We run a crop-spraying service, and we own, fly and repair our machines ourselves. Crews of two work from pickups at the field's edge, and need a battery-powered spraying quadcopter that stands up to daily use; we will take 400 a year.

1. Carry 30 L of spray. Take-off mass at most 80 kg.
2. Run from one 14-cell pack of 53.2 V nominal, the kind our field chargers serve. One gloved person must change it in under a minute, without tools.
3. Hover for at least 8 minutes with a full tank, and land with 20 % of the charge left.
4. Spray up to 7 L a minute in all, in drops of around 200 microns whose size the pilot can change in flight. Cover a swath of at least 5 m from 3 m above the crop.
5. Ready to fly, fit inside a 3 m square with the rotors turning.
6. Packed, with nothing taken off but the spray, fit a pickup bed space of 2.0 x 1.0 m, at most 1.0 m high. Packing needs no tools.
7. Refuse to start unless it is fully set up for flight.
8. Weigh at most 32 kg without spray and pack, so that two people can lift it.
9. Stand on a 15 degree slope with a full tank, clear stubble 150 mm high, and survive a landing at twice its full weight.
10. Follow the ground, detect obstacles ahead and behind, show the pilot the view ahead, and hold its line by satellite to a few centimetres.
11. Live with farm chemicals, fertiliser salts, dust and sun, and be hosed down every evening.
12. Let our mechanics change a blade, motor, arm or pump with hand tools beside the field.

## Design

**Rotor size first**

I start from 30 kg of spray and an estimated 38.3 kg for the rest, so 68.3 kg, or 670 N, at take-off. Each rotor carries 168 N in hover. I size the structure for a peak of 370 N a rotor, 2.2 times hover.

I choose rotors of 1.09 m. Their ideal hover power is 5.7 kW in all; with losses in blades, motors and controllers I reckon on 8.1 kW. A 30 Ah pack holds 53.2 x 30 = 1,596 Wh, and 80 % of that lasts 9.5 minutes. Rotors of 0.9 m would need about 9.8 kW and last 7.8 minutes, which misses the target. Rotors of 1.3 m save power, but even on the same arms their longer blades bring the packed length to about 2.0 m, which is all that the truck bed has. With 1.09 m the rotor centres stand about 1.43 m apart, and the turning rotors fill a square of 2.52 m.

Each rotor sits directly on an outrunner motor. Hover takes about 1.8 kW at the shaft, which at some 2,300 rpm is 7.5 N m against 8 N m rated. That margin is 6 % on an estimate, and grows only as the tank empties, so it isn't shown that the motor can hover full without overheating. A bench run must settle it before release, or the motor must grow. Peak thrust takes about 17 N m against 19. At 95 rpm per volt a motor gives 0.1 N m per ampere, so the peak takes 170 A of the controller's 200 A, but hover takes 75 A of its 80 A continuous, which the same run must settle. Two 6002 bearings carry the bell, and a wave washer preloads them.

**Where thirty litres go**

A tank slung wholly below the frame, if it keeps to a plan of 220 x 290 mm so that it lifts out upward between the beams, would have to be at least 470 mm deep and end some 60 mm above the ground, well inside the stubble. I use a saddle tank instead: its body hangs between the beams, and its shoulders rest on them on rubber pads. My block sum gives about 31 L inside, so 30 L leaves little air.

The spray's centre lies 60 mm ahead of the middle. The 10.5 kg pack stands behind the tank, 152 mm aft, and nearly balances it. If the full aircraft balances at its middle, the empty one sits 30 x 60 / 38.3 = 47 mm aft, which the rotors, 717 mm fore and aft, must trim out.

The tank is rotomoulded HDPE with a 3.5 mm wall, which suits a large hollow at 400 a year. Threads need more accuracy than that process gives, so the necks are turned and spin-welded in. Four hand screws hold the tank down.

The frame is two 60 x 30 x 2 mm aluminium box beams, bolted to two extruded cross members. A bonded shell could be lighter, but a crew can't replace one bent side of it. At peak thrust a beam sees at most 370 N x 0.712 m = 263 N m at a tank screw's hole, or 61 MPa. Solid inserts back its walls at the forks.

**Arms that pass each other**

The arms are carbon tubes, 50 mm across with a 2 mm wall. Where a tube leaves its root, peak thrust bends it with 370 N x 0.576 m = 213 N m, or 61 MPa.

From pin to rotor an arm is 676 mm long, yet the front and rear pins are only 536 mm apart. On upright pins, the two arms of a side would fold into each other. I lean all four pins forward by 5.5 degrees, so the front arms rise as they fold back and the rear ones sink as they fold forward. The folded tubes then lie parallel in side view, with about 35 mm between them, and flexible clips hold them.

Loose pins or knobs would get lost or stay slack, so each arm has a cam handle that pulls its root against a stop. At peak, thrust on the leaning pin and the motor's full torque try to turn the arm with 18 + 19 N m. The lock pulls 41 mm from the pin, so it needs 0.9 kN. Disc springs give 1.2 kN. The cam stands 22 degrees past centre, and a spring leaf catches the handle. A magnet in the handle and a Hall switch on the root let the rotors arm only with all four locks shut.

The pivot pin is stainless steel, 10 mm across. Peak thrust puts 250 N m on ears 36 mm apart, so at most 6.9 kN each, or 140 MPa in shear at the lower end, where the pin is tapped M6. Two 6 mm spring pins, 40 mm apart, stop each fork from twisting on its beam; they take up to 4.3 kN each.

**Drops, not jets**

Pressure nozzles tie drop size to flow. A spinning disc sets it by speed, so the pilot can change it alone. One 88 mm disc hangs under each rear rotor, whose wash carries the drops down. Flinging 4 L a minute off the rim at 8,000 rpm takes 0.11 N m; the motor gives 0.15. It stands on an aluminium plate that the spray runs through and cools.

Each disc has its own 4 L a minute diaphragm pump. The pumps sit 0.16 m above the tank's outlet, so they must prime themselves and survive running dry.

**Legs**

The skids are bent 26 x 1.5 mm aluminium tube, tied by crossbars. At twice full weight each foot takes 335 N, some 130 mm from the top of its leg: 44 N m, or 85 MPa at the drilled section even without the crossbar's help.

**Making and wiring it**

Beams, crossbars and stalks are sawn from stock. Forks and roots are milled from blocks, since their bores must line up; the motor clamps are cut from an extrusion and then milled. Decks and brackets are laser-cut. Blades, tees and covers repeat often enough, or need enough bosses, to earn moulds. One lower cover serves nose and tail.

Motor leads run inside the tubes, with a hose and an atomiser lead in the rear ones. They enter the body through rubber seals beside the fold pins, so folding slackens them and doesn't pull on them. The power board sits at the tail near the pack, the flight board at the nose, each in a gasketed case.

Assembly goes frame, decks, pumps, legs, arms and locks, tank, covers, pack, propellers. For a new blade, two nuts free the upper hub plate. A pump comes off with two screws and its push-in hoses, but its lead ends at the power board, so the tail cover and the board's case must come off too, and the lead clips along that beam be opened. An arm leaves with its pivot pin, once the lock is open and its leads are unplugged at the boards and drawn out, at the rear with the hose; a front arm's power leads run through the same clips. A motor is slower: the tube blocks its screws, so the end cap and key screw come out, the clamp is loosened and the whole drive slides off. I have put no plugs in the three phase leads, so the controller comes off with the motor, and its leads must be unplugged at the boards and drawn out of the arm. At the rear, the atomiser's lead must be drawn out too, and its hose pulled off.

**Check against the brief**

1. 30 L: about 31 L by my sum; the fill mark is to be tested on the first moulding. Take-off mass: met, 68.3 kg by estimate.
2. Pack: one of 14 cells and 53.2 V, as asked; whether its blade contacts suit your chargers is still to be asked. A sprung bail and one lift by the handle, no tools. The minute is to be tested.
3. Hover: 9.5 minutes calculated; to be tested, as it rests on the 8.1 kW and on motors and controllers that don't overheat.
4. Flow: 8 L a minute by the pumps' rating at 1.5 bar; to be tested through the hoses and valves. Drop size and swath: to be tested.
5. Flying space: met, 2.52 m.
6. Packed: met, about 1.80 x 0.86 x 0.87 m, with the locks opened and the arms and blades folded by hand. The folded blades reach half a metre past the motors and need care in the truck.
7. Start block: missed in part. An open arm lock blocks the start, but nothing senses a blade still folded; the spin flings it out. Before release, each rotor needs a sensor that blocks the start until both its blades stand out; how it reads them on a hub that stops at any angle has to be worked out. The pack's latch and the tank's hand screws aren't sensed either, and need switches that do the same. The model doesn't have these sensors yet.
8. Lifting mass: met, 27.8 kg by estimate.
9. Slope: met, it tips at about 27 degrees standing still. Stubble: met under the body, with 178 mm below the drain cock; the skids themselves stand in it. Hard landing: met by calculation for the legs, with 85 MPa, or 170 MPa if two feet take it all, against a yield of about 240 MPa for 6061-T6; a drop test follows.
10. Sensing: three radars, two cameras and a two-antenna satellite receiver are fitted; accuracy is to be tested.
11. Washing, chemicals, salts, dust and sun: to be tested. Two antenna holes stay open in the tail's lower cover, outside the sealed case; they need plugs, which have yet to be drawn.
12. Repairs: met with hand tools, but a pump, an arm or a motor means opening one or both boards' cases, and the motor is slow, as its controller comes off with it.

Two risks remain. Four rotors leave no spare, so a failed drive brings the aircraft down. So before release the flight board must be set to hold it, from take-off to landing, inside a mapped zone that people keep out of, with a margin for speed and height, even if that leaves a strip at the field's edge unsprayed. The blade roots carry an estimated 36 MPa at 3,600 rpm in glass-filled nylon, and need a fatigue test before the first season.

design.py (build123d, millimetres) builds the pieces and their assembly, and ends with product, the parts list, where each made piece names the folder of its shop programs. Its other words: bodies: what moves as one, the first standing still; joins: how the copies of a body hold; joints: a tree, each at 0 in the pose drawn; stops: copies that meet at the end of a range; followers: pushed along until they touch; springs: their two ends; cables: drawn only; order: each copy with the way it comes from, and how far; show: about six seconds of the product at work; bends: pressed aside as the other moves; limbs: a latch, tab or flap that bends as part of its piece; yearly: how many are made in a year; spec: the ratings, loads, sizes and flows of such a product; drives: what moves each axis; tools: tool points with their payload; balances: it walks, flies, swims or balances. Part 1 of 4:

FILE: design.py
"""Crop-spraying quadcopter, 30 L: folding arms, saddle tank, two centrifugal atomisers. The nose points to -y."""
import collections
import functools
import math

from build123d import *


# ---- Frame
ARM_Z = 564  # arm tubes and side beams, over the ground
BEAM_X, BEAM_W, BEAM_H, BEAM_WALL, BEAM_END = 147, 30, 60, 2, 314
BEAM_IN, BEAM_TOP, BEAM_BOTTOM = BEAM_X - BEAM_W / 2, ARM_Z + BEAM_H / 2, ARM_Z - BEAM_H / 2
INSERT_PLAY, INSERT_REACH, INSERT_WINDOW = 0.2, 78, 39  # solid ends in the side beams
INSERT_RELIEFS, INSERT_TAP = [(-32, 18), (60, 26)], 20
SLEEVE_D, SLEEVE_NECK, SLEEVE_FLANGE, SLEEVE_PLAY, CLIP_SQUEEZE = 10, 12, (18, 1.5), 0.2, 0.5  # the clip screws clamp through sleeves
CROSS_W, CROSS_NECK, CROSS_WEB, CROSS_OPEN = 24, 14, 3, 18  # I-section with two screw ports
CROSS_TAP, DECK_TAP, DECK_SCREW_X = 23, 9.5, (-100, -40, 40, 100)
GROMMET_HOLE, GROMMET_BORE, GROMMET_D, GROMMET_LIP = 30, 24, 34, 2.2
SHEET, PLATE = 2, 3  # decks and small brackets; the brackets that hang under the cross members
DECK_TOP = BEAM_TOP + SHEET
DECK = [(100, -402), (150, -385), (160, -345), (160, -268), (40, -268), (40, -218)]  # at the rear its tongue carries the battery socket
DECK_WINDOW = (150, 30)
GUIDE_W, GUIDE_H, GUIDE_BASE, GUIDE_REACH, GUIDE_SLOT, GUIDE_RAIL = 62, 40, 8, 21, 18, 4
GUIDE_FLARE = (3, 9)  # each side of the slot's mouth, wide and deep
RIVET_NUT_HOLE, RIVET_NUT_HEAD = 6, 1
LOOP_Y, LOOP_X, LOOP_D, LOOP_W, LOOP_T = (-150, -70, 60, 175), 123, 16, 10, 0.8  # clips hold the leads and the hose along each beam
PAD_L, PAD_W, PAD_Y, TANK_SCREW_PITCH = 148, 24, -85, 180
TANK_SCREW_Y, TANK_SCREW_L = [PAD_Y + k * TANK_SCREW_PITCH / 2 for k in (1, -1)], 70  # four hand screws draw the tank's bosses onto the beams
BOSS_FLANGE, BOSS_HOLE, BOSS_H, BOSS_TAP = 28, 16, 9, 12  # blind, and spin-welded into the tank's shoulders

# ---- Arm folds: all four pins lean forward, so that the front arms fold up and back, the rear ones down and forward
PIVOT_X, PIVOT_Y, PIVOT_LEAN, SPREAD, FOLD = 210, 268, 5.5, 41.5, 124
SKEW = math.degrees(math.atan(math.sin(math.radians(SPREAD)) * math.tan(math.radians(PIVOT_LEAN))))  # keeps a spread arm level
ARM_LENGTH = 676  # pin to rotor
FORK_H, FORK_GAP, FORK_BASE, FORK_NOSE = 62, 48, 12, 20
FORK_BACK, FORK_FRONT, FORK_REAR = BEAM_X + BEAM_W / 2 - PIVOT_X, PIVOT_Y - BEAM_END, 45
FORK_BOLT_Y, FORK_BOLT_Z, FORK_SINK, CABLE_Y, CABLE_HOLE = (-14, 36), 17, 6.5, 18, 26
FORK_DOWEL_D, FORK_DOWEL_L, FORK_DOWEL_Z = 6, 24, 20  # two spring pins, 40 apart, take the 170 N m of peak thrust with 4.3 kN each
FORK_WINDOW = (-33, -2, 15)  # from, to, high: the way to the lock's nut
STOP_U, STOP_V = 26, -12  # the stop face, along and across the arm
PIN_D, PIN_HEAD, PIN_HEAD_H, PIN_TAP, RUN = 10, 14, 2.5, 14, 0.04
PIN_WASHER, M6_WASHER = (17, 6.4, 3), (12, 6.4, 1.6)  # DIN 7349, which spans the pin's hole; ISO 7089
PIN_SHORT = 1  # the pin ends inside the fork: its thread-locked screw draws the cheeks onto the spacers until the arm drags with 3 N m
SPACER_D, SPACER_T, SPACER_PLAY = 30, 1.5, 0.05  # play on each face of a spacer
SPACER_SPIGOT, SPACER_PRESS, LEAD_IN = (14, 1), 0.08, 0.8  # the spacers are pressed into the root's ears
EAR_R, EAR_IN, EAR_OUT = 15, 13.5, FORK_GAP / 2 - SPACER_T - 2 * SPACER_PLAY
ROOT_W, ROOT_R, ROOT_FACE, ROOT_END, ROOT_SLEEVE, ROOT_SEAT, ROOT_SCREW = 60, 10, 60, 100, 55, 32, 47
ROOT_GROOVE = (36, 3, 1)  # from the pin, wide, deep: it sets off a band behind the stop face
# Arm lock: a cam, 0.25 past centre, pulls the root against its stop through disc springs: 1.2 kN when shut and 1.6 kN at centre, against 0.9 kN at peak thrust.
# The springs hold the handle shut with 1.6 N m; a lip keeps the cam on the lug, a leaf catches the handle, and a Hall switch reads it
LUG_END, LUG_LIP, LUG_OUT, LUG_H, LUG_SLOT, LUG_SCREWS, LUG_RUN_OUT = 57.5, 1, -50, 24.6, 8, (36, 48), (-37, 6)
LOCK_U, LOCK_V, LONG_PIN_D, LONG_HEAD, LONG_GROOVE, LONG_SEAT, SHORT_PIN_D = 8, -41, 12, 16, 11.5, 5, 10
CAM_R, CAM_THROW, CAM_PAST = 10, 3.5, 22
HANDLE_U = LUG_END + CAM_R + CAM_THROW * math.cos(math.radians(CAM_PAST))
HANDLE_H, HANDLE_SLOT, HANDLE_FLOOR, HANDLE_MAGNET, HANDLE_PEG = 24, 8, 10.5, 17, 28
HANDLE_OPEN, HANDLE_SWING, LINK_OPEN, LINK_SWING = 93, 107, 19, 20  # far enough to free the arm, and as far as they go
STUD_HEX, STUD_L, STUD_U, STUD_THREADS, STUD_RELIEF, STUD_HOLE_D = 6, 86, -11, (12, 15), 2, 4.2
PACK_D, PACK_FREE, PACK_FITTED, PACK_SLACK = 12, 8.8, 8, 0.4  # the nut sets the fitted length; with the lock open, the stud's hexagon stops the springs after the slack
CATCH_T, CATCH_W, CATCH_U, CATCH_WINGS, CATCH_ROOT, CATCH_LIFT = 0.8, 12, (30, 114), 20, 52, 5
CATCH_FLAT, CATCH_R, CATCH_RAMP, CATCH_LEG, CATCH_EYE = 7, 3.2, 40, 6, 6.5
SENSOR_U, SENSOR_SIZE, SENSOR_FLOOR = 31, (62, 10, 4), 2
TUBE_D, TUBE_WALL, TUBE_OVER, BOND = 50, 2, 60, 0.15
PORT_HOLE, PORT_BORE, PORT_LIP_D, PORT_LIP = 20, 15, 25, 2  # grommets in the tube
LEAD_HOLE = 12  # the atomiser's plug passes it; a rotor's single-pole plugs, 11 across, pass the grommets one by one
TUBE_PORTS = [(-80, PORT_HOLE, 1), (-68, PORT_HOLE, -1), (0, LEAD_HOLE + 2, -1)]  # from the rotor: cables up, hose and atomiser lead down
CLIP_Y, CLIP_T, CLIP_WALL, CLIP_SEAT, CLIP_MOUTH, CLIP_PITCH, CLIP_FOOT = 120, 24, 4, 27.5, 44, 44, (6, 64, 52)
CLIP_UPPER = [(3, 24), (18, 38), (60, 104), (86, 107), (110, 102), (126, 106), (129, 101)]
CLIP_POCKETS = [(103, 97, 32, 0), (103, 30.5, 24, 7)]  # x, y, length, angle
CLIP_LOWER = [(127, 37), (124, 29), (100, 25), (72, 19), (30, -14), (3, -24)]

# ---- Drives; heights are over the tube's axis
CLAMP_R, CLAMP_FROM, CLAMP_TO, CLAMP_BANDS_TO, CLAMP_SLIT = 28.5, -50, 52, 40, 2
SEAT_Z, SEAT_UNDER, SEAT_W, SKIRT_Z, SKIRT_T = 36, 29, 70, 46, 2.5
SKIRT_GROOVE = (-25, 6, 1)  # from the rotor, wide, deep
CLAMP_LUG_W, CLAMP_LUG_Z, CLAMP_SCREW_Z, CLAMP_SCREWS = 20, -40, -34, (-42, -11, 32)
CLAMP_WINDOWS, WINDOW_LOW, WINDOW_R, MOTOR_SCREW_PITCH = [(-37, -9), (2, 29)], -26, 6.5, 38
CLAMP_PLAY, CLAMP_KEY_X, CLAMP_KEY_HOLE = 0.1, -43.5, 4.1  # a screw through the first band enters the tube, and sets the rotor upright
BEARING_BORE, BEARING_D, BEARING_W, BEARING_SHOULDER = 15, 32, 9, 20.4  # 6002
BEARING_BOND, BEARING_SLIP, WAVE_H = 0.03, 0.01, 1.5  # outer rings set in retaining compound for 175 C; the shaft slides in, and a wave washer preloads the pair
BEARING_Z = (34, 71)
BASE_D, BASE_FLANGE, BASE_SHOULDER, BASE_HUB, BASE_TOP, BASE_LIP = 64, 10, 47, 42, 82, 29
STATOR_D, STATOR_Z, STATOR_STACK, STATOR_COIL, STATOR_SLOTS, STATOR_YOKE = 111, 57, 15, 5, 36, 76
BELL_D, RING_Z, RING_BORE, MAGNET_BORE = 120, (48, 82), 116.4, 111.8
BELL_TOP, BELL_ROOF, BELL_BORE, BELL_SPIGOT, HUB_D, HUB_Z = 93, 3.5, 112, 4, 50, 99
VENTS, VENT_W, VENT_IN, VENT_Z = 18, 12, 52, 85
SHAFT_HEAD, SHAFT_HEAD_H, SHAFT_END, CIRCLIP_GROOVE, CIRCLIP_SLOT = 20, 2.5, 31, 14.3, 1.1  # DIN 471 groove
HUB_SCREW_PITCH, HUB_LOWER_T, HUB_UPPER_T, HUB_END_R, BLADE_PIVOT = 26, 6, 4, 17, 36
BLADE_ROOT_D, BLADE_ROOT_T, BLADE_WEB, BLADE_STUD_D, WASHER_D, WASHER_T = 36, 12, 4.2, 12, 34, 1.6
BLADE_STUD_PRESS, BLADE_STUD_PILOT, BLADE_STUD_HEAD, BLADE_STUD_RELIEF, BLADE_STUD_THREAD = 0.04, 8, 16, 1.5, 10  # the nut clamps the upper plate on the stud's shoulder
BLADE_Z = HUB_Z + HUB_LOWER_T + WASHER_T + BLADE_ROOT_T / 2
HUB_UPPER_Z = BLADE_Z + BLADE_ROOT_T / 2 + WASHER_T
# span, chord, pitch angle, thickness: a 43 inch propeller
BLADE_ROWS = [(12, 40, 0, 5.4), (45, 56, 14, 5.8), (110, 80, 19, 5.8), (170, 86, 15, 5.4), (260, 72, 11.5, 4.4), (360, 55, 9, 3.4), (460, 38, 7.5, 2.5), (509, 20, 7, 1.8)]
# Ribs carry the root's full height out into the blade: 36 MPa at 3600 rpm and 22 in hover. The shop moulds no solid wall so thick
BLADE_RIBS, BLADE_RIB_T, BLADE_RIB_H = (-13, -6.5, 0, 6.5, 13), 2.4, (BLADE_ROOT_T, BLADE_ROOT_T, 10.5, 3)
BLADE_STATIONS, BLADE_EDGE = (0, 0.04, 0.15, 0.35, 0.6, 0.8, 1), 0.8
ROTOR_HEADINGS, BLADE_FOLD, BLADE_SWING = (59, 163, 145, 34), 90, 108  # a blade swings until its outer rib meets a hub screw
ESC_FROM, ESC_TO, ESC_NECK, ESC_W, ESC_Z, ESC_SEAM, ESC_TOP, ESC_FINS = -203, -95, -62, 60, 28, 50, 57, 9
STRAP_X, STRAP_PITCH, STRAP_W, STRAP_T, STRAP_Z, STRAP_GAP, STRAP_SCREW_Y = -147, 56, 16, 2.6, 20, 0.6, 32.5
END_CAP = [(27.5, 0), (27.2, 10), (22.5, 19), (20.5, 21), (13, 21), (12, 19), (0, 19), (0, 16.4), (20.5, 16.4), (23, 10), (23.1, 8), (25.1, 8), (25.18, 0)]
END_CAP_SEAT, END_CAP_RIBS, END_CAP_LUG = 8, 8, (16, 39, 13)
END_CAP_SCREW, END_CAP_BOSS, END_CAP_PILOT = 3.8, 6.4, 2.3  # a screw through the bumper pins the cap to the tube

# ---- Atomisers
SOCKET_FLANGE, SOCKET_D, SOCKET_L, SOCKET_SCREWS, SOCKET_BOLT = (50, 20, 5.5), 30, 54, (39, 12), 40
SOCKET_GUSSET = (2.4, 12)  # thick, deep
STALK_D, STALK_WALL = 24, 1.5
POD_Z, POD_SEAT, POD_SCREW_Y = -237, 60, 19.5
POD = [(25, 0), (24.3, 48), (15.2, 62), (14.8, 74), (12.2, 74), (12.04, POD_SEAT), (9, POD_SEAT), (9.1, 57.5), (13.5, 57.5), (21.8, 46.5), (22.5, 0)]
STALK_L = CLAMP_LUG_Z - SOCKET_FLANGE[2] - POD_Z - POD_SEAT
FEED_T, FEED_X, FEED_TAB, FEED_R, FEED_OUT, FEED_BORE, FEED_LOW = 14, -35, -44, 9, -8, 4.2, 4.5  # the spray runs through this aluminium plate, and so cools the motor on it
VALVE_D, VALVE_H = 16, 58
SPINNER_D, SPINNER_H, SPINNER_SCREW_Y, SPINNER_SHAFT, SPINNER_FLAT = 30, 48, 11, 4, 1.5
DISC_D, DISC_T, DISC_HUB, DISC_HUB_H, DISC_RIBS, DISC_Z = 88, 2, 10, 8, 24, -261

# ---- Landing gear
SKID_D, SKID_WALL, SKID_R, FOOT_D, FOOT_BORE, FOOT_L, FOOT_Y = 26, 1.5, 60, 38, 25.4, 98, 269
LEG_Y, KNEE_Z, TRACK, TOE_Y, HEEL_Y, HUMP_Y, HUMP_Z, BAR_Z = 222, 445, 268, 410, 188, 118, 113, 258
MOUNT_FLANGE, MOUNT_D, MOUNT_H, MOUNT_SCREWS, MOUNT_BOLT = (BEAM_W, 56, 5), 34, 40, (18, 44), 24
BAR_D, BAR_WALL, BAR_GAP = 18, 1.5, 18
TEE_WALL, TEE_LEG_L, TEE_BAR_L, TEE_BOLT, TEE_BOSS = 3.5, 62, 58, 42, 10

# ---- Tank
TANK_WALL, TANK_R, TANK_UNDER, TANK_BOTTOM = 3.5, 6, 600, 248
TANK_W, TANK_EAVE, TANK_TOP, TANK_SLOPE, TANK_BODY_W = 178, 679, 718, 31, 110
TANK_SHOULDER = [(132, -240), (TANK_W, -213), (TANK_W, 42), (125, 87)]
TANK_PROW = [(59, -259), (100, -223), (100, -200)]
TANK_CRESTS, TANK_FLANK = [(84, -183, 78, 725), (62, -66, 62, 733)], 38  # half width, from, to, top
TANK_BODY = [(95, -207), (TANK_BODY_W, -175), (TANK_BODY_W, 70), (98, 83)]
TANK_HEEL = [(-220, TANK_BOTTOM), (40, TANK_BOTTOM), (100, 276), (100, 700), (-220, 700)]
TANK_DISH = (-80, -212, 32, 6)  # x, y, radius, depth; it runs out at the front
TANK_RECESS, TANK_RECESS_TOP = [(66, -230), (44, -165)], 540
# y, y, z, z: for a mould of two halves the level strip is raised, not sunk, and the panels run out at the corners
TANK_RIB, TANK_PANELS, TANK_RELIEF = (-50, -14, 268, 515), [(-200, -80, 343, 407), (22, 95, 339, 407)], 2.5
NECK_X, NECK_Y, NECK_BOSS, NECK_RISE, NECK_HOLE = 126, -58, 122, 3, 92
# A cap has a plain lead-in, and goes on in two and a half turns. The shop's moulds don't unscrew, so its coarse thread is cut, and the necks are welded in
NECK_D, NECK_H, NECK_BORE, NECK_THREAD, NECK_PITCH, NECK_PLAIN = 108, 27, 86, 114, 4, 12
CAP_D, CAP_H, CAP_ROOF, CAP_RIBS, CAP_LEAD_IN, GASKET_T, SQUEEZE = 120, 24, 3.5, 12, 5, 2, 0.3
FOAM_T, FOAM_SQUEEZE, CAP_GROOVE = 3, 1, 116  # closed-cell EPDM; the cap's gasket lies in an undercut
VENT_STEM, VENT_D, VENT_HOLES = 3, 14, (4, 2, 4.2)  # count, diameter, radius: the umbrella lets air in, the duckbill in its stem lets pressure out
OUTLET_Y, OUTLET_HOLE, OUTLET_BORE, OUTLET_D, OUTLET_FLANGE, OUTLET_THREAD, OUTLET_PITCH, OUTLET_L = -108, 50, 42, 72, 4, 60, 2, 16
SUMP_H, SUMP_FLOOR, SUMP_PORT_X, SUMP_SWITCH_Y, SUMP_DRAIN_Y = 34, 8, 19, -17, 21  # auxiliary tank
SUMP_Z = TANK_BOTTOM - OUTLET_FLANGE - GASKET_T + SQUEEZE - SUMP_H
PUMP_X, PUMP_Y, PUMP_FACE, PUMP_PORT_Z, PUMP_SCREW_Z, METER_SCREWS = 62, -234, -258, 408, (458, 488), (20, 456)
PUMP_PLATE_W, PUMP_PLATE_Z, PUMP_WINDOW, PUMP_WINDOW_Z = 150, 447, (88, 32), 499

# ---- Covers
SEAM_Z, COVER_WALL, COVER_NOSE, COVER_CORNER, COVER_TAIL, COVER_R = 600, 2.5, -413, (168, -405), (185, -200), 48
# y, height of the cheeks, height and flank of the spine
NOSE_ROWS = [(-420, 616, 0.2, 1), (-380, 635, 1.3, 4), (-330, 650, 4, 11), (-265, 662, 8, 22), (-195, 666, 10, 29)]
TAIL_ROWS = [(-420, 622, 0.2, 1), (-380, 632, 1, 4), (-330, 639, 2, 9), (-265, 643, 3, 14), (-195, 644, 3.5, 18)]
SPINE_W, CROWN_DROP, CROWN_W = 58, 20, 190
NOSE_EDGE = [(60, -261), (82, -242), (133, -242), (157, -228), (195, -228), (195, -100)]
TAIL_EDGE = [(40, -264), (46, -222), (195, -222), (195, -100)]
COVER_SCREWS = [(s * x, y) for s in (1, -1) for x, y in ((150, -362), (85, -388))]
TRAY_Z, TRAY_TUCK, TRAY_BACK, TRAY_NOTCH, TRAY_FACET = 541, 7, -317, (56, -380, 557), (70, 60)

# ---- Electrics
BOARD_SIZE, BOARD_Y, BOARD_LIFT, BOARD_T = (260, 56), -326, 6, 2
BOARD_HOLES = [(x, -22) for x in (-124, -42, 42, 124)] + [(x, 3) for x in (-83, 83)]
MODULE_SIZE, MODULE_X, MODULE_Y, MODULE_PLUG_X = (56, 32, 14), 36, -380, 56
ANTENNA_X, ANTENNA_Y, WHIP_D, WHIP_L, RTK_Y, RTK_D, RTK_H = 130, -370, 8, 94, -376, 26, 46
CAMERA_PIVOT, CAMERA_FACE, CAMERA_SIZE, CAMERA_LUG, CAMERA_EAR, CAMERA_TILT = (-355, 519), -392, (96, 30, 26), 26, 9, 60
CAMERA_SCREWS, LAMP_X = (0, 14), 34
RADAR_SIZE, RADAR_REACH, RADAR_UP, RADAR_PLATE_W, RADAR_BOLT_X, RADAR_SCREW_X = (72, 70, 20), 60, 38, 100, 41, 16
SADDLE_D, SADDLE_T = 16, 2  # saddle washers keep the bolts from denting the crossbar
REAR_RADAR_Y, REAR_RADAR_Z = 296, 455  # it hangs under the rear cross member
TERRAIN_SIZE, TERRAIN_Y = (64, 52, 18), -28
BATTERY_W, BATTERY_Y, BATTERY_Z, BATTERY_POST, BATTERY_LIFT = 220, (92, 212), (346, 660), 22, 330
BLADES_Y, BLADES_X, SOCKET_SIZE, SOCKET_SCREW_X, SOCKET_GAP = 242, 14, (70, 36, 28), 28, 2  # battery contacts
RAIL_X, RAIL_PLAY, RAIL_NOSE = 114.5, 0.5, 30  # the pack's rails, pointed at their lower ends
LATCH_PIVOT, LATCH_PLAY, LATCH_OPEN = (129, 620), 1, 6  # a sprung bail behind the pack's handle works both hooks
# A gasketed case shuts each board and its modules in on the deck; the leads lie in slit rubber seals
CASE = [(70, -400), (70, -359), (136, -359), (136, -287)]
CASE_WALL, CASE_DRAFT, CASE_TOP, CASE_SLOPE, CASE_SCREWS = 2, 0.6, 620, 5.5, [(s * x, y) for s in (1, -1) for x, y in ((143, -305), (77, -372))]
CASE_NOTCH = [(127, 590), (126.6, 610), (76, 610), (75.8, 616), (22, 616), (21.8, 625)]
LEAD_SEAL, DECK_SEAL, COAX_Y = (262, 30, 4), (160, 42, 3), -338
# where each lead meets its board: x along the inner edge, or under the board, over the deck's window
EDGE_PLUGS = {"battery": 0, "main": 14, "front power": 37, "rear power": 63, "atomiser": 82, "pump": 94, "signal": 108, "sensor": 122}
POLE_X = {"inner": -6.5, "outer": 6.5}  # a rotor's two plugs, of which the plus lies toward -x
UNDER_Y, PLUG_Z, POWER_Z, MAIN_Z = -5, 606, 610, 618
TERMINAL_Y, POLE_Y = 12, 8  # the pack's terminals and the rotors' plugs, from the board's middle
LEAD_D = {"battery": 3, "main": 11, "power": 5, "atomiser": 4, "pump": 4, "signal": 4, "sensor": 2.5, "link": 4, "under": 3, "coax": 2}
UNDER_PLUGS = {"link": 60, "camera": 20, "radar": 0, "terrain": -20, "meter": 40, "level": -40}
COAX_X = {-1: (27, 33), 1: (10, -10)}  # at the nose and at the tail

CLEAR = {3: 3.4, 4: 4.5, 5: 5.5, 6: 6.6}
PITCH = {3: 0.5, 4: 0.7, 5: 0.8, 6: 1}
UP, DOWN = (Align.CENTER, Align.CENTER, Align.MIN), (Align.CENTER, Align.CENTER, Align.MAX)
CORNERS = [(1, -1), (-1, -1), (1, 1), (-1, 1)]  # front left, front right, rear left, rear right
cache = functools.cache


def sin(angle):
    return math.sin(math.radians(angle))


def cos(angle):
    return math.cos(math.radians(angle))


def tan(angle):
    return math.tan(math.radians(angle))


def turned(x, y, angle):
    return x * cos(angle) - y * sin(angle), x * sin(angle) + y * cos(angle)


def both(half):
    """A whole outline from its +x half."""
    return [*half, *[(-x, y) for x, y in reversed(half)]]


def grid(dx, dy):
    return [(i * dx / 2, j * dy / 2) for i in (1, -1) for j in (1, -1)]


def aim(point, way):
    """A place whose z points along way."""
    return Plane(origin=point, z_dir=way).location


def face(points, plane=Plane.XY, inset=0):
    with BuildSketch(plane, mode=Mode.PRIVATE) as sketch:
        with BuildLine():
            Polyline(*points, close=True)
        make_face()
        if inset:
            offset(amount=-inset, kind=Kind.INTERSECTION)
    return sketch.sketch


def spin(profile):
    """Revolves (r, z) points about z."""
    revolve(face(profile, Plane.XZ), Axis.Z)


def bore(d, depth):
    Cylinder(d / 2, depth, align=DOWN, mode=Mode.SUBTRACT)


def tapped(d, depth, drilled=None):
    """A thread at its major diameter, and the tap drill's hole below it."""
    bore(d, depth)
    bore(d - PITCH[d], drilled or depth + 3 * PITCH[d])


def post(d, height, draft=1, mode=Mode.ADD):
    """A round boss, or a core pin, that narrows as it rises (or falls, if height is negative)."""
    tip = d / 2 - abs(height) * tan(draft)
    Cone(*((d / 2, tip) if height > 0 else (tip, d / 2)), abs(height), align=UP if height > 0 else DOWN, mode=mode)


def hinge_frame(side, end):
    """At a fold pin: x outward, y toward the middle of the frame, z along the pin."""
    x, y = Vector(side, 0, 0), Vector(0, -end * cos(PIVOT_LEAN), -end * sin(PIVOT_LEAN))
    return Plane(origin=(side * PIVOT_X, end * PIVOT_Y, ARM_Z), x_dir=x, z_dir=x.cross(y)).location


def on_beam(y, z):
    """A point of the fork's back as it lies on the side beam, from the pin."""
    return turned(y, z, PIVOT_LEAN)


def on_fork(u, v):
    """A point along and across the arm, in the fork's coordinates."""
    return turned(u, v, -SPREAD)


ALONG_TUBE = Plane(origin=(0, 0, 0), x_dir=(0, 1, 0), z_dir=(cos(SKEW), 0, sin(SKEW)))  # in a left root
CLIP_CENTRE = Axis(hinge_frame(1, -1).position, Plane(hinge_frame(1, -1) * Rot(0, 0, FOLD - SPREAD) * ALONG_TUBE.location).z_dir).intersect(Plane.XZ.offset(-CLIP_Y))
NECK = Plane((NECK_X, NECK_Y, TANK_EAVE + (TANK_W - NECK_X) * tan(TANK_SLOPE)), x_dir=(0, 1, 0), z_dir=(sin(TANK_SLOPE), 0, cos(TANK_SLOPE))).offset(NECK_RISE)


def skid_point(y, z):
    """A point of a left skid below the knee; its plane leans outward."""
    return Vector(BEAM_X + (TRACK - BEAM_X) * (KNEE_Z - z) / (KNEE_Z - FOOT_D / 2), y, z)


SKID_HALF = [Vector(BEAM_X, -LEG_Y, BEAM_BOTTOM - MOUNT_FLANGE[2]), skid_point(-LEG_Y, KNEE_Z), skid_point(-TOE_Y, FOOT_D / 2), skid_point(-HEEL_Y, FOOT_D / 2), skid_point(-HUMP_Y, HUMP_Z)]
SKID_PATH = [*SKID_HALF, *[Vector(p.X, -p.Y, p.Z) for p in reversed(SKID_HALF)]]
LEG_WAY = (SKID_HALF[1] - SKID_HALF[2]).normalized()
TEE_AT = SKID_HALF[2] + LEG_WAY * ((BAR_Z - FOOT_D / 2) / LEG_WAY.Z)
TEE_ANGLE = math.degrees(math.acos(-LEG_WAY.X))  # from the crossbar to the leg


def tee_frame(side, end):
    """At a tee: x along the crossbar, the leg rises in the xy plane."""
    x, leg = Vector(-side, 0, 0), Vector(side * LEG_WAY.X, -end * LEG_WAY.Y, LEG_WAY.Z)
    return Plane(origin=(side * TEE_AT.X, -end * TEE_AT.Y, BAR_Z), x_dir=x, z_dir=x.cross(leg).normalized()).location


# ---- Frame
FORK_DOWELS = [(0, k * FORK_DOWEL_Z) for k in (1, -1)]


def side_beam_holes():
    """(y, z, d) of the holes through both walls."""
    holes = [(y, 0, SLEEVE_D + SLEEVE_PLAY) for end in (1, -1) for y in (end * CLIP_Y - CLIP_PITCH / 2, end * CLIP_Y + CLIP_PITCH / 2)]
    for y, z, d in [(CABLE_Y, 0, GROMMET_HOLE), *[(y, k * FORK_BOLT_Z, CLEAR[6]) for y in FORK_BOLT_Y for k in (1, -1)], *[(y, z, FORK_DOWEL_D) for y, z in FORK_DOWELS]]:
        y, z = on_beam(y, z)
        holes += [(y - PIVOT_Y, z, d), (PIVOT_Y - y, -z, d)]
    return holes


MOUNT_HOLES = [(x, end * LEG_Y + y) for end in (1, -1) for x, y in grid(*MOUNT_SCREWS)]
LOOP_HOLES = [(0, y) for y in LOOP_Y]
TANK_SCREW_HOLE = 9  # room for the scatter of a rotomoulding
TAPPING_PILOT = 3.3  # for 4.2 mm tapping screws


@cache
def make_side_beam():
    with BuildPart() as beam:
        Box(BEAM_W, 2 * BEAM_END, BEAM_H)
        Box(BEAM_W - 2 * BEAM_WALL, 2 * BEAM_END, BEAM_H - 2 * BEAM_WALL, mode=Mode.SUBTRACT)
        for y, z, d in side_beam_holes():
            with Locations(aim((BEAM_W / 2, y, z), (1, 0, 0))):
                bore(d, BEAM_W)
        for holes, d in ((MOUNT_HOLES, CLEAR[4]), (LOOP_HOLES, RIVET_NUT_HOLE)):
            with Locations(*[aim((x, y, -BEAM_H / 2), (0, 0, -1)) for x, y in holes]):
                bore(d, BEAM_WALL)
        with Locations(*[(0, y, BEAM_H / 2) for y in TANK_SCREW_Y]):
            bore(TANK_SCREW_HOLE, BEAM_H)
    return beam.part


INSERT_T, INSERT_H = BEAM_W - 2 * BEAM_WALL - INSERT_PLAY, BEAM_H - 2 * BEAM_WALL - INSERT_PLAY
INSERT_LEG_HOLES = [(x, PIVOT_Y - LEG_Y + y) for x, y in grid(*MOUNT_SCREWS)]


@cache
def make_beam_insert():
    with BuildPart() as insert:
        with BuildSketch(Plane.YZ) as outline:
            with Locations(((FORK_FRONT + INSERT_REACH) / 2, 0)):
                Rectangle(INSERT_REACH - FORK_FRONT, INSERT_H)
            chamfer(outline.vertices().group_by(Axis.X)[-1], 2)  # lead-in
            for y, d in INSERT_RELIEFS:
                with Locations((y, 0)):
                    Circle(d / 2, mode=Mode.SUBTRACT)
            with Locations(on_beam(CABLE_Y, 0)):
                Circle(INSERT_WINDOW / 2, mode=Mode.SUBTRACT)
            for y, d in zip(FORK_BOLT_Y, (CLEAR[6], 6)):
                with Locations(on_beam(y, FORK_BOLT_Z), on_beam(y, -FORK_BOLT_Z)):
                    Circle(d / 2, mode=Mode.SUBTRACT)
            with Locations(*[on_beam(*at) for at in FORK_DOWELS]):
                Circle(FORK_DOWEL_D / 2, mode=Mode.SUBTRACT)
        extrude(amount=INSERT_T / 2, both=True)
        with Locations(*[aim((x, y, k * INSERT_H / 2), (0, 0, k)) for x, y in INSERT_LEG_HOLES for k in (1, -1)]):
            bore(4, INSERT_TAP)
    return insert.part


CROSS_PORTS = [on_beam(FORK_BOLT_Y[0], k * FORK_BOLT_Z) for k in (1, -1)]
CROSS_Y, CROSS_DRILL = FORK_BOLT_Y[0] - PIVOT_Y, 18
CROSS_ENDS = [aim((k * BEAM_IN, y, z), (k, 0, 0)) for y, z in CROSS_PORTS for k in (1, -1)]
CROSS_FLANGES = [aim((x, FORK_BOLT_Y[0], k * BEAM_H / 2), (0, 0, k)) for x in DECK_SCREW_X for k in (1, -1)]


def cross_section():
    quarter = [(CROSS_WEB / 2, CROSS_OPEN / 2 - 3), (CROSS_NECK / 2, CROSS_OPEN / 2), (CROSS_NECK / 2, BEAM_H / 2 - CROSS_WEB - 2), (CROSS_W / 2, BEAM_H / 2 - CROSS_WEB), (CROSS_W / 2, BEAM_H / 2)]
    with BuildSketch(Plane.YZ, mode=Mode.PRIVATE) as section:
        add(face([(FORK_BOLT_Y[0] + y, z) for y, z in both([(y, -z) for y, z in reversed(quarter)] + quarter)]))
        with Locations(*CROSS_PORTS):
            Circle((6 - PITCH[6]) / 2, mode=Mode.SUBTRACT)
    return section.sketch


@cache
def make_cross_member():
    with BuildPart() as member:
        extrude(cross_section(), BEAM_IN, both=True)
        with Locations(*CROSS_ENDS):
            bore(6, CROSS_TAP)
        with Locations(*CROSS_FLANGES):
            tapped(4, DECK_TAP, CROSS_DRILL)
    return member.part


STANDOFF_D, STUD_HOLE = 4.2, 6.5
STANDOFFS = [(x, BOARD_Y + y) for x, y in BOARD_HOLES] + CASE_SCREWS


@cache
def make_deck():
    with BuildPart() as deck:
        with BuildSketch() as plate:
            add(face(both(DECK)))
            fillet(plate.vertices(), 4)
            with Locations((0, BOARD_Y)):
                RectangleRounded(*DECK_WINDOW, 6, mode=Mode.SUBTRACT)
            for places, d in (([(x, CROSS_Y) for x in DECK_SCREW_X], CLEAR[4]), (COVER_SCREWS, CLEAR[4]), (STANDOFFS, STANDOFF_D),
                              (both([(ANTENNA_X, RTK_Y)]), STUD_HOLE), (both([(SOCKET_SCREW_X, -BLADES_Y)]), CLEAR[4])):
                with Locations(*places):
                    Circle(d / 2, mode=Mode.SUBTRACT)
        extrude(amount=SHEET)
    return deck.part


def guide_section():
    half = [(GUIDE_SLOT / 2, GUIDE_BASE), (GUIDE_SLOT / 2, GUIDE_REACH), (GUIDE_SLOT / 2 + GUIDE_RAIL, GUIDE_REACH), (GUIDE_SLOT / 2 + GUIDE_RAIL, GUIDE_BASE), (GUIDE_W / 2, GUIDE_BASE), (GUIDE_W / 2, 0)]
    return both(half)


GUIDE_HOLES = [aim((k * CLIP_PITCH / 2, 0, GUIDE_H - BEAM_H / 2), (0, -1, 0)) for k in (1, -1)]
CLIP_PLATE_H = 20


@cache
def make_bay_guide():
    wide, deep = GUIDE_FLARE
    with BuildPart() as guide:
        extrude(face(guide_section()), GUIDE_H, dir=(0, 0, 1))
        extrude(face(both([(GUIDE_SLOT / 2, GUIDE_H - deep), (GUIDE_SLOT / 2 + wide, GUIDE_H)]), Plane.XZ.offset(-GUIDE_BASE)), GUIDE_REACH, dir=(0, 1, 0), mode=Mode.SUBTRACT)
        with Locations(*GUIDE_HOLES):
            bore(5, GUIDE_BASE)
    return guide.part


@cache
def make_clip_plate():
    """Beside the tank, it takes the screws of a rear arm's clip."""
    with BuildPart() as plate:
        with Locations((0, GUIDE_BASE / 2, GUIDE_HOLES[0].position.Z)):
            Box(GUIDE_W, GUIDE_BASE, CLIP_PLATE_H)
        with Locations(*GUIDE_HOLES):
            bore(5, GUIDE_BASE)
    return plate.part


@cache
def make_tank_pad():
    with BuildPart() as pad:
        Box(PAD_W, PAD_L, TANK_UNDER - BEAM_TOP, align=UP)
    return pad.part


# ---- Arm fold
FORK_FACE = FORK_BACK + FORK_BASE
FORK_FILLET = 8.5


@cache
def make_fork():
    stop_end = (FORK_FRONT + STOP_U * sin(SPREAD)) / cos(SPREAD)
    with BuildPart() as fork:
        with BuildSketch() as plan:
            with BuildLine():
                Polyline(on_fork(STOP_U, STOP_V), on_fork(STOP_U, stop_end), (FORK_BACK, FORK_FRONT), (FORK_BACK, FORK_REAR), (FORK_FACE, FORK_REAR), (FORK_FACE, FORK_NOSE), (0, FORK_NOSE))
                RadiusArc((0, FORK_NOSE), (FORK_NOSE, 0), FORK_NOSE)
                Line((FORK_NOSE, 0), on_fork(STOP_U, STOP_V))
            make_face()
            fillet(plan.vertices().sort_by_distance((FORK_FACE, FORK_NOSE, 0))[0], FORK_FILLET)
        extrude(amount=FORK_H / 2, both=True)
        with Locations((FORK_FACE, 0)):
            Box(100, 200, FORK_GAP, align=(Align.MIN, Align.CENTER, Align.CENTER), mode=Mode.SUBTRACT)
        for at, d in (((0, 0), PIN_D), (on_fork(LOCK_U, LOCK_V), LONG_PIN_D)):
            with Locations((*at, FORK_H / 2)):
                bore(d, FORK_H)
        with Locations(*[aim((FORK_FACE, y, k * FORK_BOLT_Z), (1, 0, 0)) for y in FORK_BOLT_Y for k in (1, -1)]):
            bore(CLEAR[6], FORK_BASE)
            bore(11, FORK_SINK)
        with Locations(aim((FORK_FACE, CABLE_Y, 0), (1, 0, 0))):
            bore(CABLE_HOLE, FORK_BASE)
        with Locations(*[aim((FORK_FACE, y, z), (1, 0, 0)) for y, z in FORK_DOWELS]):
            bore(FORK_DOWEL_D, FORK_BASE)
        start, end, high = FORK_WINDOW
        with BuildSketch(Plane.YZ.offset(FORK_BACK)):
            with Locations(((start + end) / 2, 0)):
                SlotOverall(end - start, high)
        extrude(amount=FORK_BASE, mode=Mode.SUBTRACT)
    return fork.part


MAGNET_D, MAGNET_H = 6, 3
CAM = Vector(turned(-CAM_THROW, 0, CAM_PAST))  # its centre, from the handle's pin
LUG_FLOOR = LOCK_V + STUD_HEX / 2  # the stud lies on it, so the cam can't roll inward
LUG_HOLES = [aim((u, LOCK_V, k * LUG_H / 2), (0, 0, k)) for u in LUG_SCREWS for k in (1, -1)]
ROOT_SCREWS = [ALONG_TUBE.location * aim((0, k * ROOT_W / 2, ROOT_SCREW), (0, k, 0)) for k in (1, -1)]


def lug_plan():
    """The lock's lug, with the cam's seat behind a lip."""
    with BuildSketch(mode=Mode.PRIVATE) as plan:
        with Locations((STOP_U, LUG_OUT)):
            Rectangle(LUG_END + LUG_LIP - STOP_U, -LUG_OUT - ROOT_W / 2, align=Align.MIN)
        for v, r in ((LOCK_V + CAM.Y, CAM_R + 0.5), LUG_RUN_OUT):
            with Locations((LUG_END + r, v)):
                Circle(r, mode=Mode.SUBTRACT)
        with Locations((LUG_END, LOCK_V + CAM.Y)):
            Rectangle(CAM_R, LUG_RUN_OUT[0] - LOCK_V - CAM.Y, align=Align.MIN, mode=Mode.SUBTRACT)
    return plan.sketch


@cache
def make_left_root():
    with BuildPart() as root:
        with BuildSketch(ALONG_TUBE):
            RectangleRounded(ROOT_W, ROOT_W, ROOT_R)
        extrude(amount=ROOT_FACE)
        split(bisect_by=Plane.YZ.offset(STOP_U))
        with Locations(ALONG_TUBE.offset(ROOT_GROOVE[0])), PolarLocations(ROOT_W / 2, 3, -90, 270):
            Box(2 * ROOT_GROOVE[2], ROOT_W, ROOT_GROOVE[1], mode=Mode.SUBTRACT)
        with Locations(ALONG_TUBE.offset(ROOT_FACE)):
            Cylinder(ROOT_SLEEVE / 2, ROOT_END - ROOT_FACE, align=UP)
        extrude(lug_plan(), LUG_H / 2, both=True)
        with Locations((0, LUG_FLOOR)):
            Box(ROOT_END, ROOT_W, LUG_SLOT, align=(Align.MIN, Align.MAX, Align.CENTER), mode=Mode.SUBTRACT)
        with Locations(*LUG_HOLES):
            bore(3, LUG_H / 2)
        with BuildSketch(Plane.XY.offset(EAR_IN), Plane.XY.offset(-EAR_OUT)):
            Circle(EAR_R)
            Rectangle(STOP_U, 2 * EAR_R, align=(Align.MIN, Align.CENTER))
            Circle(PIN_D / 2, mode=Mode.SUBTRACT)
        extrude(amount=EAR_OUT - EAR_IN)
        with Locations(ALONG_TUBE.offset(ROOT_END)):
            bore(TUBE_D + BOND, ROOT_END - ROOT_SEAT)
        with Locations(aim((STOP_U, 0, 0), (-1, 0, 0))):
            bore(2 * EAR_IN - 1, ROOT_SEAT)
        with Locations(*ROOT_SCREWS):
            bore(5, 6)
        with Locations(*[aim((0, 0, k * EAR_OUT), (0, 0, k)) for k in (1, -1)]):
            bore(*SPACER_SPIGOT)
    return root.part


@cache
def make_right_root():
    with BuildPart() as root:
        add(make_left_root().mirror(Plane.XY))
    return root.part


PIN_L = FORK_H - PIN_SHORT
PIVOT_PIN = [(0, PIN_HEAD_H), (PIN_HEAD / 2 - 0.5, PIN_HEAD_H), (PIN_HEAD / 2, PIN_HEAD_H - 0.5), (PIN_HEAD / 2, 0), ((PIN_D - RUN) / 2, 0), ((PIN_D - RUN) / 2, 0.3 - PIN_L), ((PIN_D - RUN) / 2 - 0.3, -PIN_L), (0, -PIN_L)]


@cache
def make_pivot_pin():
    with BuildPart() as pin:
        spin(PIVOT_PIN)
        with Locations(aim((0, 0, -PIN_L), (0, 0, -1))):
            tapped(6, PIN_TAP)
    return pin.part


def washer(outside, inside, thickness):
    with BuildPart() as ring:
        Cylinder(outside / 2, thickness, align=UP)
        Cylinder(inside / 2, thickness, align=UP, mode=Mode.SUBTRACT)
    return ring.part


SPIGOT_R, SPACER_BORE = (SPACER_SPIGOT[0] + SPACER_PRESS) / 2, PIN_D + 0.3
SPACER = [(SPIGOT_R - 0.3, -SPACER_SPIGOT[1]), (SPIGOT_R, 0.3 - SPACER_SPIGOT[1]), (SPIGOT_R, 0), (SPACER_D / 2, 0), (SPACER_D / 2, SPACER_T - LEAD_IN), (SPACER_D / 2 - 2 * LEAD_IN, SPACER_T)]


@cache
def make_pivot_spacer():
    """Its bevelled rim leads the root into the fork."""
    with BuildPart() as spacer:
        spin([(SPACER_BORE / 2, -SPACER_SPIGOT[1]), *SPACER, (SPACER_BORE / 2, SPACER_T)])
    return spacer.part


def pin_head(d):
    return [(0, PIN_HEAD_H), (d / 2 - 0.5, PIN_HEAD_H), (d / 2, PIN_HEAD_H - 0.5), (d / 2, 0)]


LONG_R, SHORT_R, LONG_END, LONG_GROOVE_Z = (LONG_PIN_D - RUN) / 2, (SHORT_PIN_D - RUN) / 2, -FORK_H / 2 - 3.5, -FORK_H / 2 - 0.1 - CIRCLIP_SLOT
LONG_PIN = [*[(r, z + FORK_H / 2) for r, z in pin_head(LONG_HEAD)], (LONG_R, FORK_H / 2), (LONG_R, LONG_END + 0.5), (LONG_R - 0.5, LONG_END), (0, LONG_END)]
SHORT_PIN = [(0, HANDLE_H / 2), (SHORT_R - 0.5, HANDLE_H / 2), (SHORT_R, HANDLE_H / 2 - 0.5), (SHORT_R, 0.5 - HANDLE_H / 2), (SHORT_R - 0.5, -HANDLE_H / 2), (0, -HANDLE_H / 2)]


@cache
def make_long_pin():
    with BuildPart() as pin:
        spin(LONG_PIN)
        with Locations((0, 0, LONG_GROOVE_Z)):
            add(washer(LONG_HEAD, LONG_GROOVE, CIRCLIP_SLOT), mode=Mode.SUBTRACT)
        with Locations(aim((-LONG_PIN_D / 2, 0, 0), (-1, 0, 0))):  # the stud slides in it, and the springs stand on a spot face
            bore(STUD_HOLE_D, LONG_PIN_D)
            bore(PACK_D + 1, LONG_PIN_D / 2 - LONG_SEAT)
    return pin.part


@cache
def make_short_pin():
    with BuildPart() as pin:
        spin(SHORT_PIN)
        with Locations(aim((SHORT_PIN_D / 2, 0, 0), (1, 0, 0))):
            bore(4, SHORT_PIN_D)
    return pin.part


STUD_SHANK = LOCK_U + LONG_R + PACK_SLACK - STUD_U
STUD_ENDS = [[(1.5, 0), (2, 0.5), (2, STUD_SHANK)], [(1.5, 0), (2, 0.5), (2, STUD_THREADS[1] - STUD_RELIEF), (1.5, STUD_THREADS[1] - STUD_RELIEF), (1.5, STUD_THREADS[1])]]


@cache
def make_lock_stud():
    with BuildPart() as stud:
        with BuildSketch(Plane.XY.offset(STUD_SHANK)):
            RegularPolygon(STUD_HEX / 2, 6, major_radius=False)
        extrude(amount=STUD_L - STUD_SHANK - STUD_THREADS[1])
        spin([(0, 0), *STUD_ENDS[0], (0, STUD_SHANK)])
        spin([(0, STUD_L), *[(r, STUD_L - z) for r, z in STUD_ENDS[1]], (0, STUD_L - STUD_THREADS[1])])
    return stud.part


PEG_TAP = 8


@cache
def make_lock_handle():
    rest = -LOCK_V - TUBE_D / 2
    with BuildPart() as handle:
        with BuildSketch() as outline:
            with BuildLine():
                low, high = CAM + Vector(turned(CAM_R, 0, -80)), CAM + Vector(0, CAM_R)
                ThreePointArc(low, CAM + Vector(-CAM_R, 0), high)
                Polyline(high, (28, 9), (42, rest), (50, rest), (66, 7), (64, 3), (48, 8), (33, -5), low)
            make_face()
            fillet(outline.vertices().filter_by(lambda v: 20 < v.X < 55), 8)
            fillet(outline.vertices().filter_by(lambda v: v.X > 60), 1.5)
            Circle(SHORT_PIN_D / 2, mode=Mode.SUBTRACT)
        extrude(amount=HANDLE_H / 2, both=True)
        with Locations((HANDLE_FLOOR, 0)):
            Box(40, 40, HANDLE_SLOT, align=(Align.MAX, Align.CENTER, Align.CENTER), mode=Mode.SUBTRACT)
        for k in (1, -1):  # either side may lie on top
            with Locations(aim((HANDLE_MAGNET, 0, k * HANDLE_H / 2), (0, 0, k))):
                bore(MAGNET_D + 0.1, MAGNET_H)
            with Locations(aim((HANDLE_PEG, 0, k * HANDLE_H / 2), (0, 0, k))):
                tapped(3, PEG_TAP)
    return handle.part


CATCH_PEG = HANDLE_U + HANDLE_PEG


def catch_plan(reach):
    """The leaf and its two wings, which reach so far to each side."""
    with BuildSketch(mode=Mode.PRIVATE) as plan:
        with Locations((sum(CATCH_U) / 2, 0)):
            RectangleRounded(CATCH_U[1] - CATCH_U[0], CATCH_W, 3)
        with Locations((CATCH_PEG, 0)):
            Rectangle(CATCH_WINGS, 2 * reach)
            Circle(CATCH_EYE / 2, mode=Mode.SUBTRACT)
        with Locations(*[(u, 0) for u in LUG_SCREWS]):
            Circle(CLEAR[3] / 2, mode=Mode.SUBTRACT)
    return plan.sketch


@cache
def make_lock_catch():
    """A wing rides over the peg on the closing handle, and the eye drops round it; a finger lifts the tip."""
    with BuildPart() as catch:
        extrude(catch_plan(CATCH_FLAT), CATCH_T)
        with BuildPart() as wing:
            root = face([(CATCH_PEG + u, z) for u, z in both([(CATCH_WINGS / 2, 0), (CATCH_WINGS / 2, CATCH_T)])], Plane.XZ.offset(-CATCH_FLAT))
            axis = Axis((0, CATCH_FLAT, CATCH_T + CATCH_R), (1, 0, 0))
            revolve(root, axis, CATCH_RAMP)
            extrude(root.rotate(axis, CATCH_RAMP), CATCH_LEG, dir=(0, cos(CATCH_RAMP), sin(CATCH_RAMP)))
        add(wing.part.mirror(Plane.XZ))
    return catch.part


def clip_outline(inset=0):
    """In the clip's own plane: x out from the beam, y up."""
    centre = Vector(CLIP_CENTRE.X - BEAM_X - BEAM_W / 2, CLIP_CENTRE.Z - ARM_Z)
    lip = math.sqrt(CLIP_SEAT**2 - CLIP_MOUTH**2 / 4)
    upper, lower = centre + Vector(lip, CLIP_MOUTH / 2), centre + Vector(lip, -CLIP_MOUTH / 2)
    with BuildSketch(mode=Mode.PRIVATE) as outline:
        with BuildLine():
            Polyline(upper, *CLIP_UPPER[::-1], *CLIP_LOWER[::-1], lower)
            ThreePointArc(lower, centre - Vector(CLIP_SEAT, 0), upper)
        make_face()
        if inset:  # the jaws have slots of their own
            add(face([(0, -60), (centre.X - 12, -60), (centre.X - 12, 140), (0, 140)]), mode=Mode.INTERSECT)
            offset(amount=-inset, kind=Kind.INTERSECTION)
    return outline.sketch


@cache
def make_arm_clip():
    with BuildPart() as clip:
        with BuildSketch():
            add(clip_outline())
        extrude(amount=CLIP_T, taper=0.6)
        with BuildSketch(Plane.XY.offset(CLIP_WALL)):
            add(clip_outline(CLIP_WALL + 0.4))
        extrude(amount=CLIP_T - CLIP_WALL, taper=-0.6, mode=Mode.SUBTRACT)
        for x, y, length, angle in CLIP_POCKETS:
            with BuildSketch(Plane.XY.offset(CLIP_T)):
                with Locations((x, y)):
                    SlotOverall(length, 4, rotation=angle)
            extrude(amount=CLIP_WALL - CLIP_T, taper=0.6, mode=Mode.SUBTRACT)
        for reach in ((CLIP_T + CLIP_FOOT[1]) / 2, (CLIP_T - CLIP_FOOT[1]) / 2):
            with BuildSketch():
                Rectangle(CLIP_FOOT[0], CLIP_FOOT[2], align=(Align.MIN, Align.CENTER))
            extrude(amount=reach, taper=0.55)
        with Locations(*[aim((CLIP_FOOT[0], 0, (CLIP_T + k * CLIP_PITCH) / 2), (1, 0, 0)) for k in (1, -1)]):
            bore(SLEEVE_NECK + SLEEVE_PLAY, CLIP_FOOT[0])
    return clip.part


SLEEVE_SEAT = CLIP_FOOT[0] - CLIP_SQUEEZE
SLEEVE_TOP = SLEEVE_SEAT + SLEEVE_FLANGE[1]

SLEEVE = [(SLEEVE_D / 2 - 0.5, -BEAM_W), (SLEEVE_D / 2, 0.5 - BEAM_W), (SLEEVE_D / 2, 0), (SLEEVE_NECK / 2, 0), (SLEEVE_NECK / 2, SLEEVE_SEAT), (SLEEVE_FLANGE[0] / 2, SLEEVE_SEAT), (SLEEVE_FLANGE[0] / 2, SLEEVE_TOP)]


@cache
def make_clip_sleeve():
    with BuildPart() as sleeve:
        spin([(CLEAR[5] / 2, -BEAM_W), *SLEEVE, (CLEAR[5] / 2, SLEEVE_TOP)])
    return sleeve.part


# ---- Drive
def clamp_section():
    """Across the tube: the motor's seat with two skirts, the ring, and the lug."""
    with BuildSketch(Plane.YZ, mode=Mode.PRIVATE) as section:
        Circle(CLAMP_R)
        add(face(both([(CLAMP_LUG_W / 2, CLAMP_LUG_Z), (CLAMP_LUG_W / 2, 0), (22, 18), (22, SEAT_UNDER), (SEAT_W / 2, SEAT_UNDER), (SEAT_W / 2, SKIRT_Z), (SEAT_W / 2 - SKIRT_T, SKIRT_Z), (SEAT_W / 2 - SKIRT_T, SEAT_Z)])))
        Circle((TUBE_D + CLAMP_PLAY) / 2, mode=Mode.SUBTRACT)
    return section.sketch


CLAMP_RELIEF, CLAMP_RELIEF_Z, SOCKET_TAP = 26, 30, 12
CLAMP_KEYS = {k: aim((CLAMP_KEY_X, k * CLAMP_R, 0), (0, k, 0)) for k in (1, -1)}


@cache
def make_motor_clamp():
    with BuildPart() as clamp:
        extrude(clamp_section().moved(Pos(CLAMP_FROM, 0, 0)), CLAMP_TO - CLAMP_FROM, dir=(1, 0, 0))
        Box(3 * CLAMP_TO, CLAMP_SLIT, -CLAMP_LUG_Z, align=DOWN, mode=Mode.SUBTRACT)
        with BuildSketch(Plane.XZ):
            for start, end, low in [*[(*w, WINDOW_LOW) for w in CLAMP_WINDOWS], (CLAMP_BANDS_TO, CLAMP_TO + 10, CLAMP_LUG_Z - 10)]:
                with Locations((start, low)):
                    RectangleRounded(end - start, SEAT_UNDER - low, WINDOW_R, align=Align.MIN)
        extrude(amount=SEAT_W, both=True, mode=Mode.SUBTRACT)
        with Locations((SKIRT_GROOVE[0], 0, SEAT_UNDER)), GridLocations(0, SEAT_W, 1, 2):
            Box(SKIRT_GROOVE[1], 2 * SKIRT_GROOVE[2], SKIRT_Z - SEAT_UNDER, align=UP, mode=Mode.SUBTRACT)
        with Locations((0, 0, SEAT_Z)):
            bore(BEARING_D + 0.1, SEAT_Z - BEARING_Z[0])  # the lower bearing centres the motor here
            bore(CLAMP_RELIEF, SEAT_Z - CLAMP_RELIEF_Z)
            with GridLocations(MOTOR_SCREW_PITCH, MOTOR_SCREW_PITCH, 2, 2):
                bore(CLEAR[4], SEAT_Z - SEAT_UNDER)
        for x in CLAMP_SCREWS:
            with Locations(aim((x, CLAMP_LUG_W / 2, CLAMP_SCREW_Z), (0, 1, 0))):
                bore(CLEAR[4], CLAMP_LUG_W / 2)
                bore(4, CLAMP_LUG_W)
        with Locations(aim((0, 0, CLAMP_LUG_Z), (0, 0, -1))):
            bore(LEAD_HOLE, -CLAMP_LUG_Z)
        with Locations(*[aim((x, y, CLAMP_LUG_Z), (0, 0, -1)) for x, y in grid(*SOCKET_SCREWS)]):
            tapped(3, SOCKET_TAP)
        with Locations(*CLAMP_KEYS.values()):
            bore(4, CLAMP_R / 2)
    return clamp.part


BASE_OUTSIDE = [(BASE_D / 2, SEAT_Z), (BASE_D / 2, SEAT_Z + BASE_FLANGE), (BASE_SHOULDER / 2, SEAT_Z + BASE_FLANGE), (BASE_SHOULDER / 2, STATOR_Z), (BASE_HUB / 2, STATOR_Z), (BASE_HUB / 2, BASE_TOP - 1), (BASE_HUB / 2 - 1, BASE_TOP)]
HOUSING_R, JOURNAL_R = (BEARING_D + BEARING_BOND) / 2, (BEARING_BORE - BEARING_SLIP) / 2
BASE_INSIDE = [(HOUSING_R + 0.5, SEAT_Z), (HOUSING_R, SEAT_Z + 0.5), (HOUSING_R, BEARING_Z[1] + BEARING_W), (BASE_LIP / 2, BEARING_Z[1] + BEARING_W), (BASE_LIP / 2, BASE_TOP)]


@cache
def make_motor_base():
    with BuildPart() as base:
        spin(BASE_OUTSIDE + BASE_INSIDE[::-1])
        with Locations(*[(x, y, SEAT_Z + BASE_FLANGE) for x, y in grid(MOTOR_SCREW_PITCH, MOTOR_SCREW_PITCH)]):
            bore(4, BASE_FLANGE)
    return base.part


BEARING_SPACER = (BEARING_D - 0.1, BASE_LIP - 1, BEARING_Z[1] - BEARING_Z[0] - BEARING_W)
SHAFT_SPACER = (20, BEARING_BORE + 0.1, BELL_TOP - BELL_ROOF - BEARING_Z[1] - BEARING_W - WAVE_H)


@cache
def make_bearing_spacer():
    return washer(*BEARING_SPACER)


@cache
def make_shaft_spacer():
    return washer(*SHAFT_SPACER)


SHAFT_SEAT = BEARING_BORE + 0.06  # pressed into the bell
SHAFT = [(JOURNAL_R - 0.5, SHAFT_END), (JOURNAL_R, SHAFT_END + 0.5), (JOURNAL_R, BELL_TOP - BELL_ROOF), (SHAFT_SEAT / 2, BELL_TOP - BELL_ROOF + 1), (SHAFT_SEAT / 2, HUB_Z), (SHAFT_HEAD / 2, HUB_Z), (SHAFT_HEAD / 2, HUB_Z + SHAFT_HEAD_H - 0.5), (SHAFT_HEAD / 2 - 0.5, HUB_Z + SHAFT_HEAD_H)]


@cache
def make_motor_shaft():
    with BuildPart() as shaft:
        spin([(0, SHAFT_END), *SHAFT, (0, HUB_Z + SHAFT_HEAD_H)])
        with Locations((0, 0, BEARING_Z[0] - CIRCLIP_SLOT)):
            add(washer(20, CIRCLIP_GROOVE, CIRCLIP_SLOT), mode=Mode.SUBTRACT)
    return shaft.part


BELL_FOOT = RING_Z[1] - BELL_SPIGOT
BELL_OUTSIDE = [((RING_BORE - 0.06) / 2 - 0.4, BELL_FOOT), ((RING_BORE - 0.06) / 2, BELL_FOOT + 0.4), ((RING_BORE - 0.06) / 2, RING_Z[1]), (BELL_D / 2, RING_Z[1]), (BELL_D / 2, BELL_TOP - 3), (BELL_D / 2 - 3, BELL_TOP), (HUB_D / 2, BELL_TOP), (HUB_D / 2, HUB_Z)]
BELL_INSIDE = [(BELL_BORE / 2, BELL_FOOT), (BELL_BORE / 2, BELL_TOP - BELL_ROOF), (BEARING_BORE / 2, BELL_TOP - BELL_ROOF), (BEARING_BORE / 2, HUB_Z)]


@cache
def make_motor_bell():
    with BuildPart() as bell:
        spin(BELL_OUTSIDE + BELL_INSIDE[::-1])
        with BuildSketch(Plane.XY.offset(VENT_Z)):
            with PolarLocations(VENT_IN + 10, VENTS):
                RectangleRounded(20, VENT_W, 3.5)
        extrude(amount=BELL_TOP - VENT_Z, mode=Mode.SUBTRACT)
        with Locations(*[(x, y, HUB_Z) for x, y in grid(HUB_SCREW_PITCH, HUB_SCREW_PITCH)]):
            bore(4, HUB_Z - BELL_TOP + BELL_ROOF)
    return bell.part


@cache
def make_lower_hub_plate():
    with BuildPart() as plate:
        with BuildSketch() as outline:
            SlotCenterToCenter(2 * BLADE_PIVOT, 2 * HUB_END_R)
            Circle(HUB_D / 2)
            fillet(outline.vertices().filter_by(lambda v: abs(v.X) < HUB_D / 2 - 1), 12)
            Circle(SHAFT_HEAD / 2 + 0.1, mode=Mode.SUBTRACT)
            with GridLocations(HUB_SCREW_PITCH, HUB_SCREW_PITCH, 2, 2):
                Circle(CLEAR[4] / 2, mode=Mode.SUBTRACT)
            with GridLocations(2 * BLADE_PIVOT, 0, 2, 1):
                Circle(BLADE_STUD_D / 2, mode=Mode.SUBTRACT)
        extrude(amount=HUB_LOWER_T)
    return plate.part


@cache
def make_upper_hub_plate():
    with BuildPart() as plate:
        with BuildSketch():
            SlotCenterToCenter(2 * BLADE_PIVOT, 2 * HUB_END_R)
            SlotOverall(BLADE_PIVOT, 14, mode=Mode.SUBTRACT)
            with GridLocations(2 * BLADE_PIVOT, 0, 2, 1):
                Circle(BLADE_STUD_PILOT / 2, mode=Mode.SUBTRACT)
        extrude(amount=HUB_UPPER_T)
    return plate.part


HUB_STACK = HUB_UPPER_Z + HUB_UPPER_T - HUB_Z
STUD_SEAT_R, STUD_SHANK_R, STUD_PILOT_R = (BLADE_STUD_D + BLADE_STUD_PRESS) / 2, (BLADE_STUD_D - RUN) / 2, (BLADE_STUD_PILOT - RUN) / 2
STUD_SHOULDER, STUD_NECK, STUD_TIP = HUB_UPPER_Z - HUB_Z, HUB_STACK - BLADE_STUD_RELIEF + 0.5, HUB_STACK + BLADE_STUD_THREAD
BLADE_STUD = [*[(r, -z) for r, z in pin_head(BLADE_STUD_HEAD)], (STUD_SEAT_R, 0), (STUD_SEAT_R, HUB_LOWER_T - 1), (STUD_SHANK_R, HUB_LOWER_T), (STUD_SHANK_R, STUD_SHOULDER), (STUD_PILOT_R, STUD_SHOULDER), (STUD_PILOT_R, STUD_NECK),
              (2.3, STUD_NECK), (2.3, STUD_NECK + BLADE_STUD_RELIEF), (3, STUD_NECK + BLADE_STUD_RELIEF), (3, STUD_TIP - 0.6), (2.4, STUD_TIP), (0, STUD_TIP)]


@cache
def make_blade_stud():
    with BuildPart() as stud:
        spin(BLADE_STUD)
    return stud.part
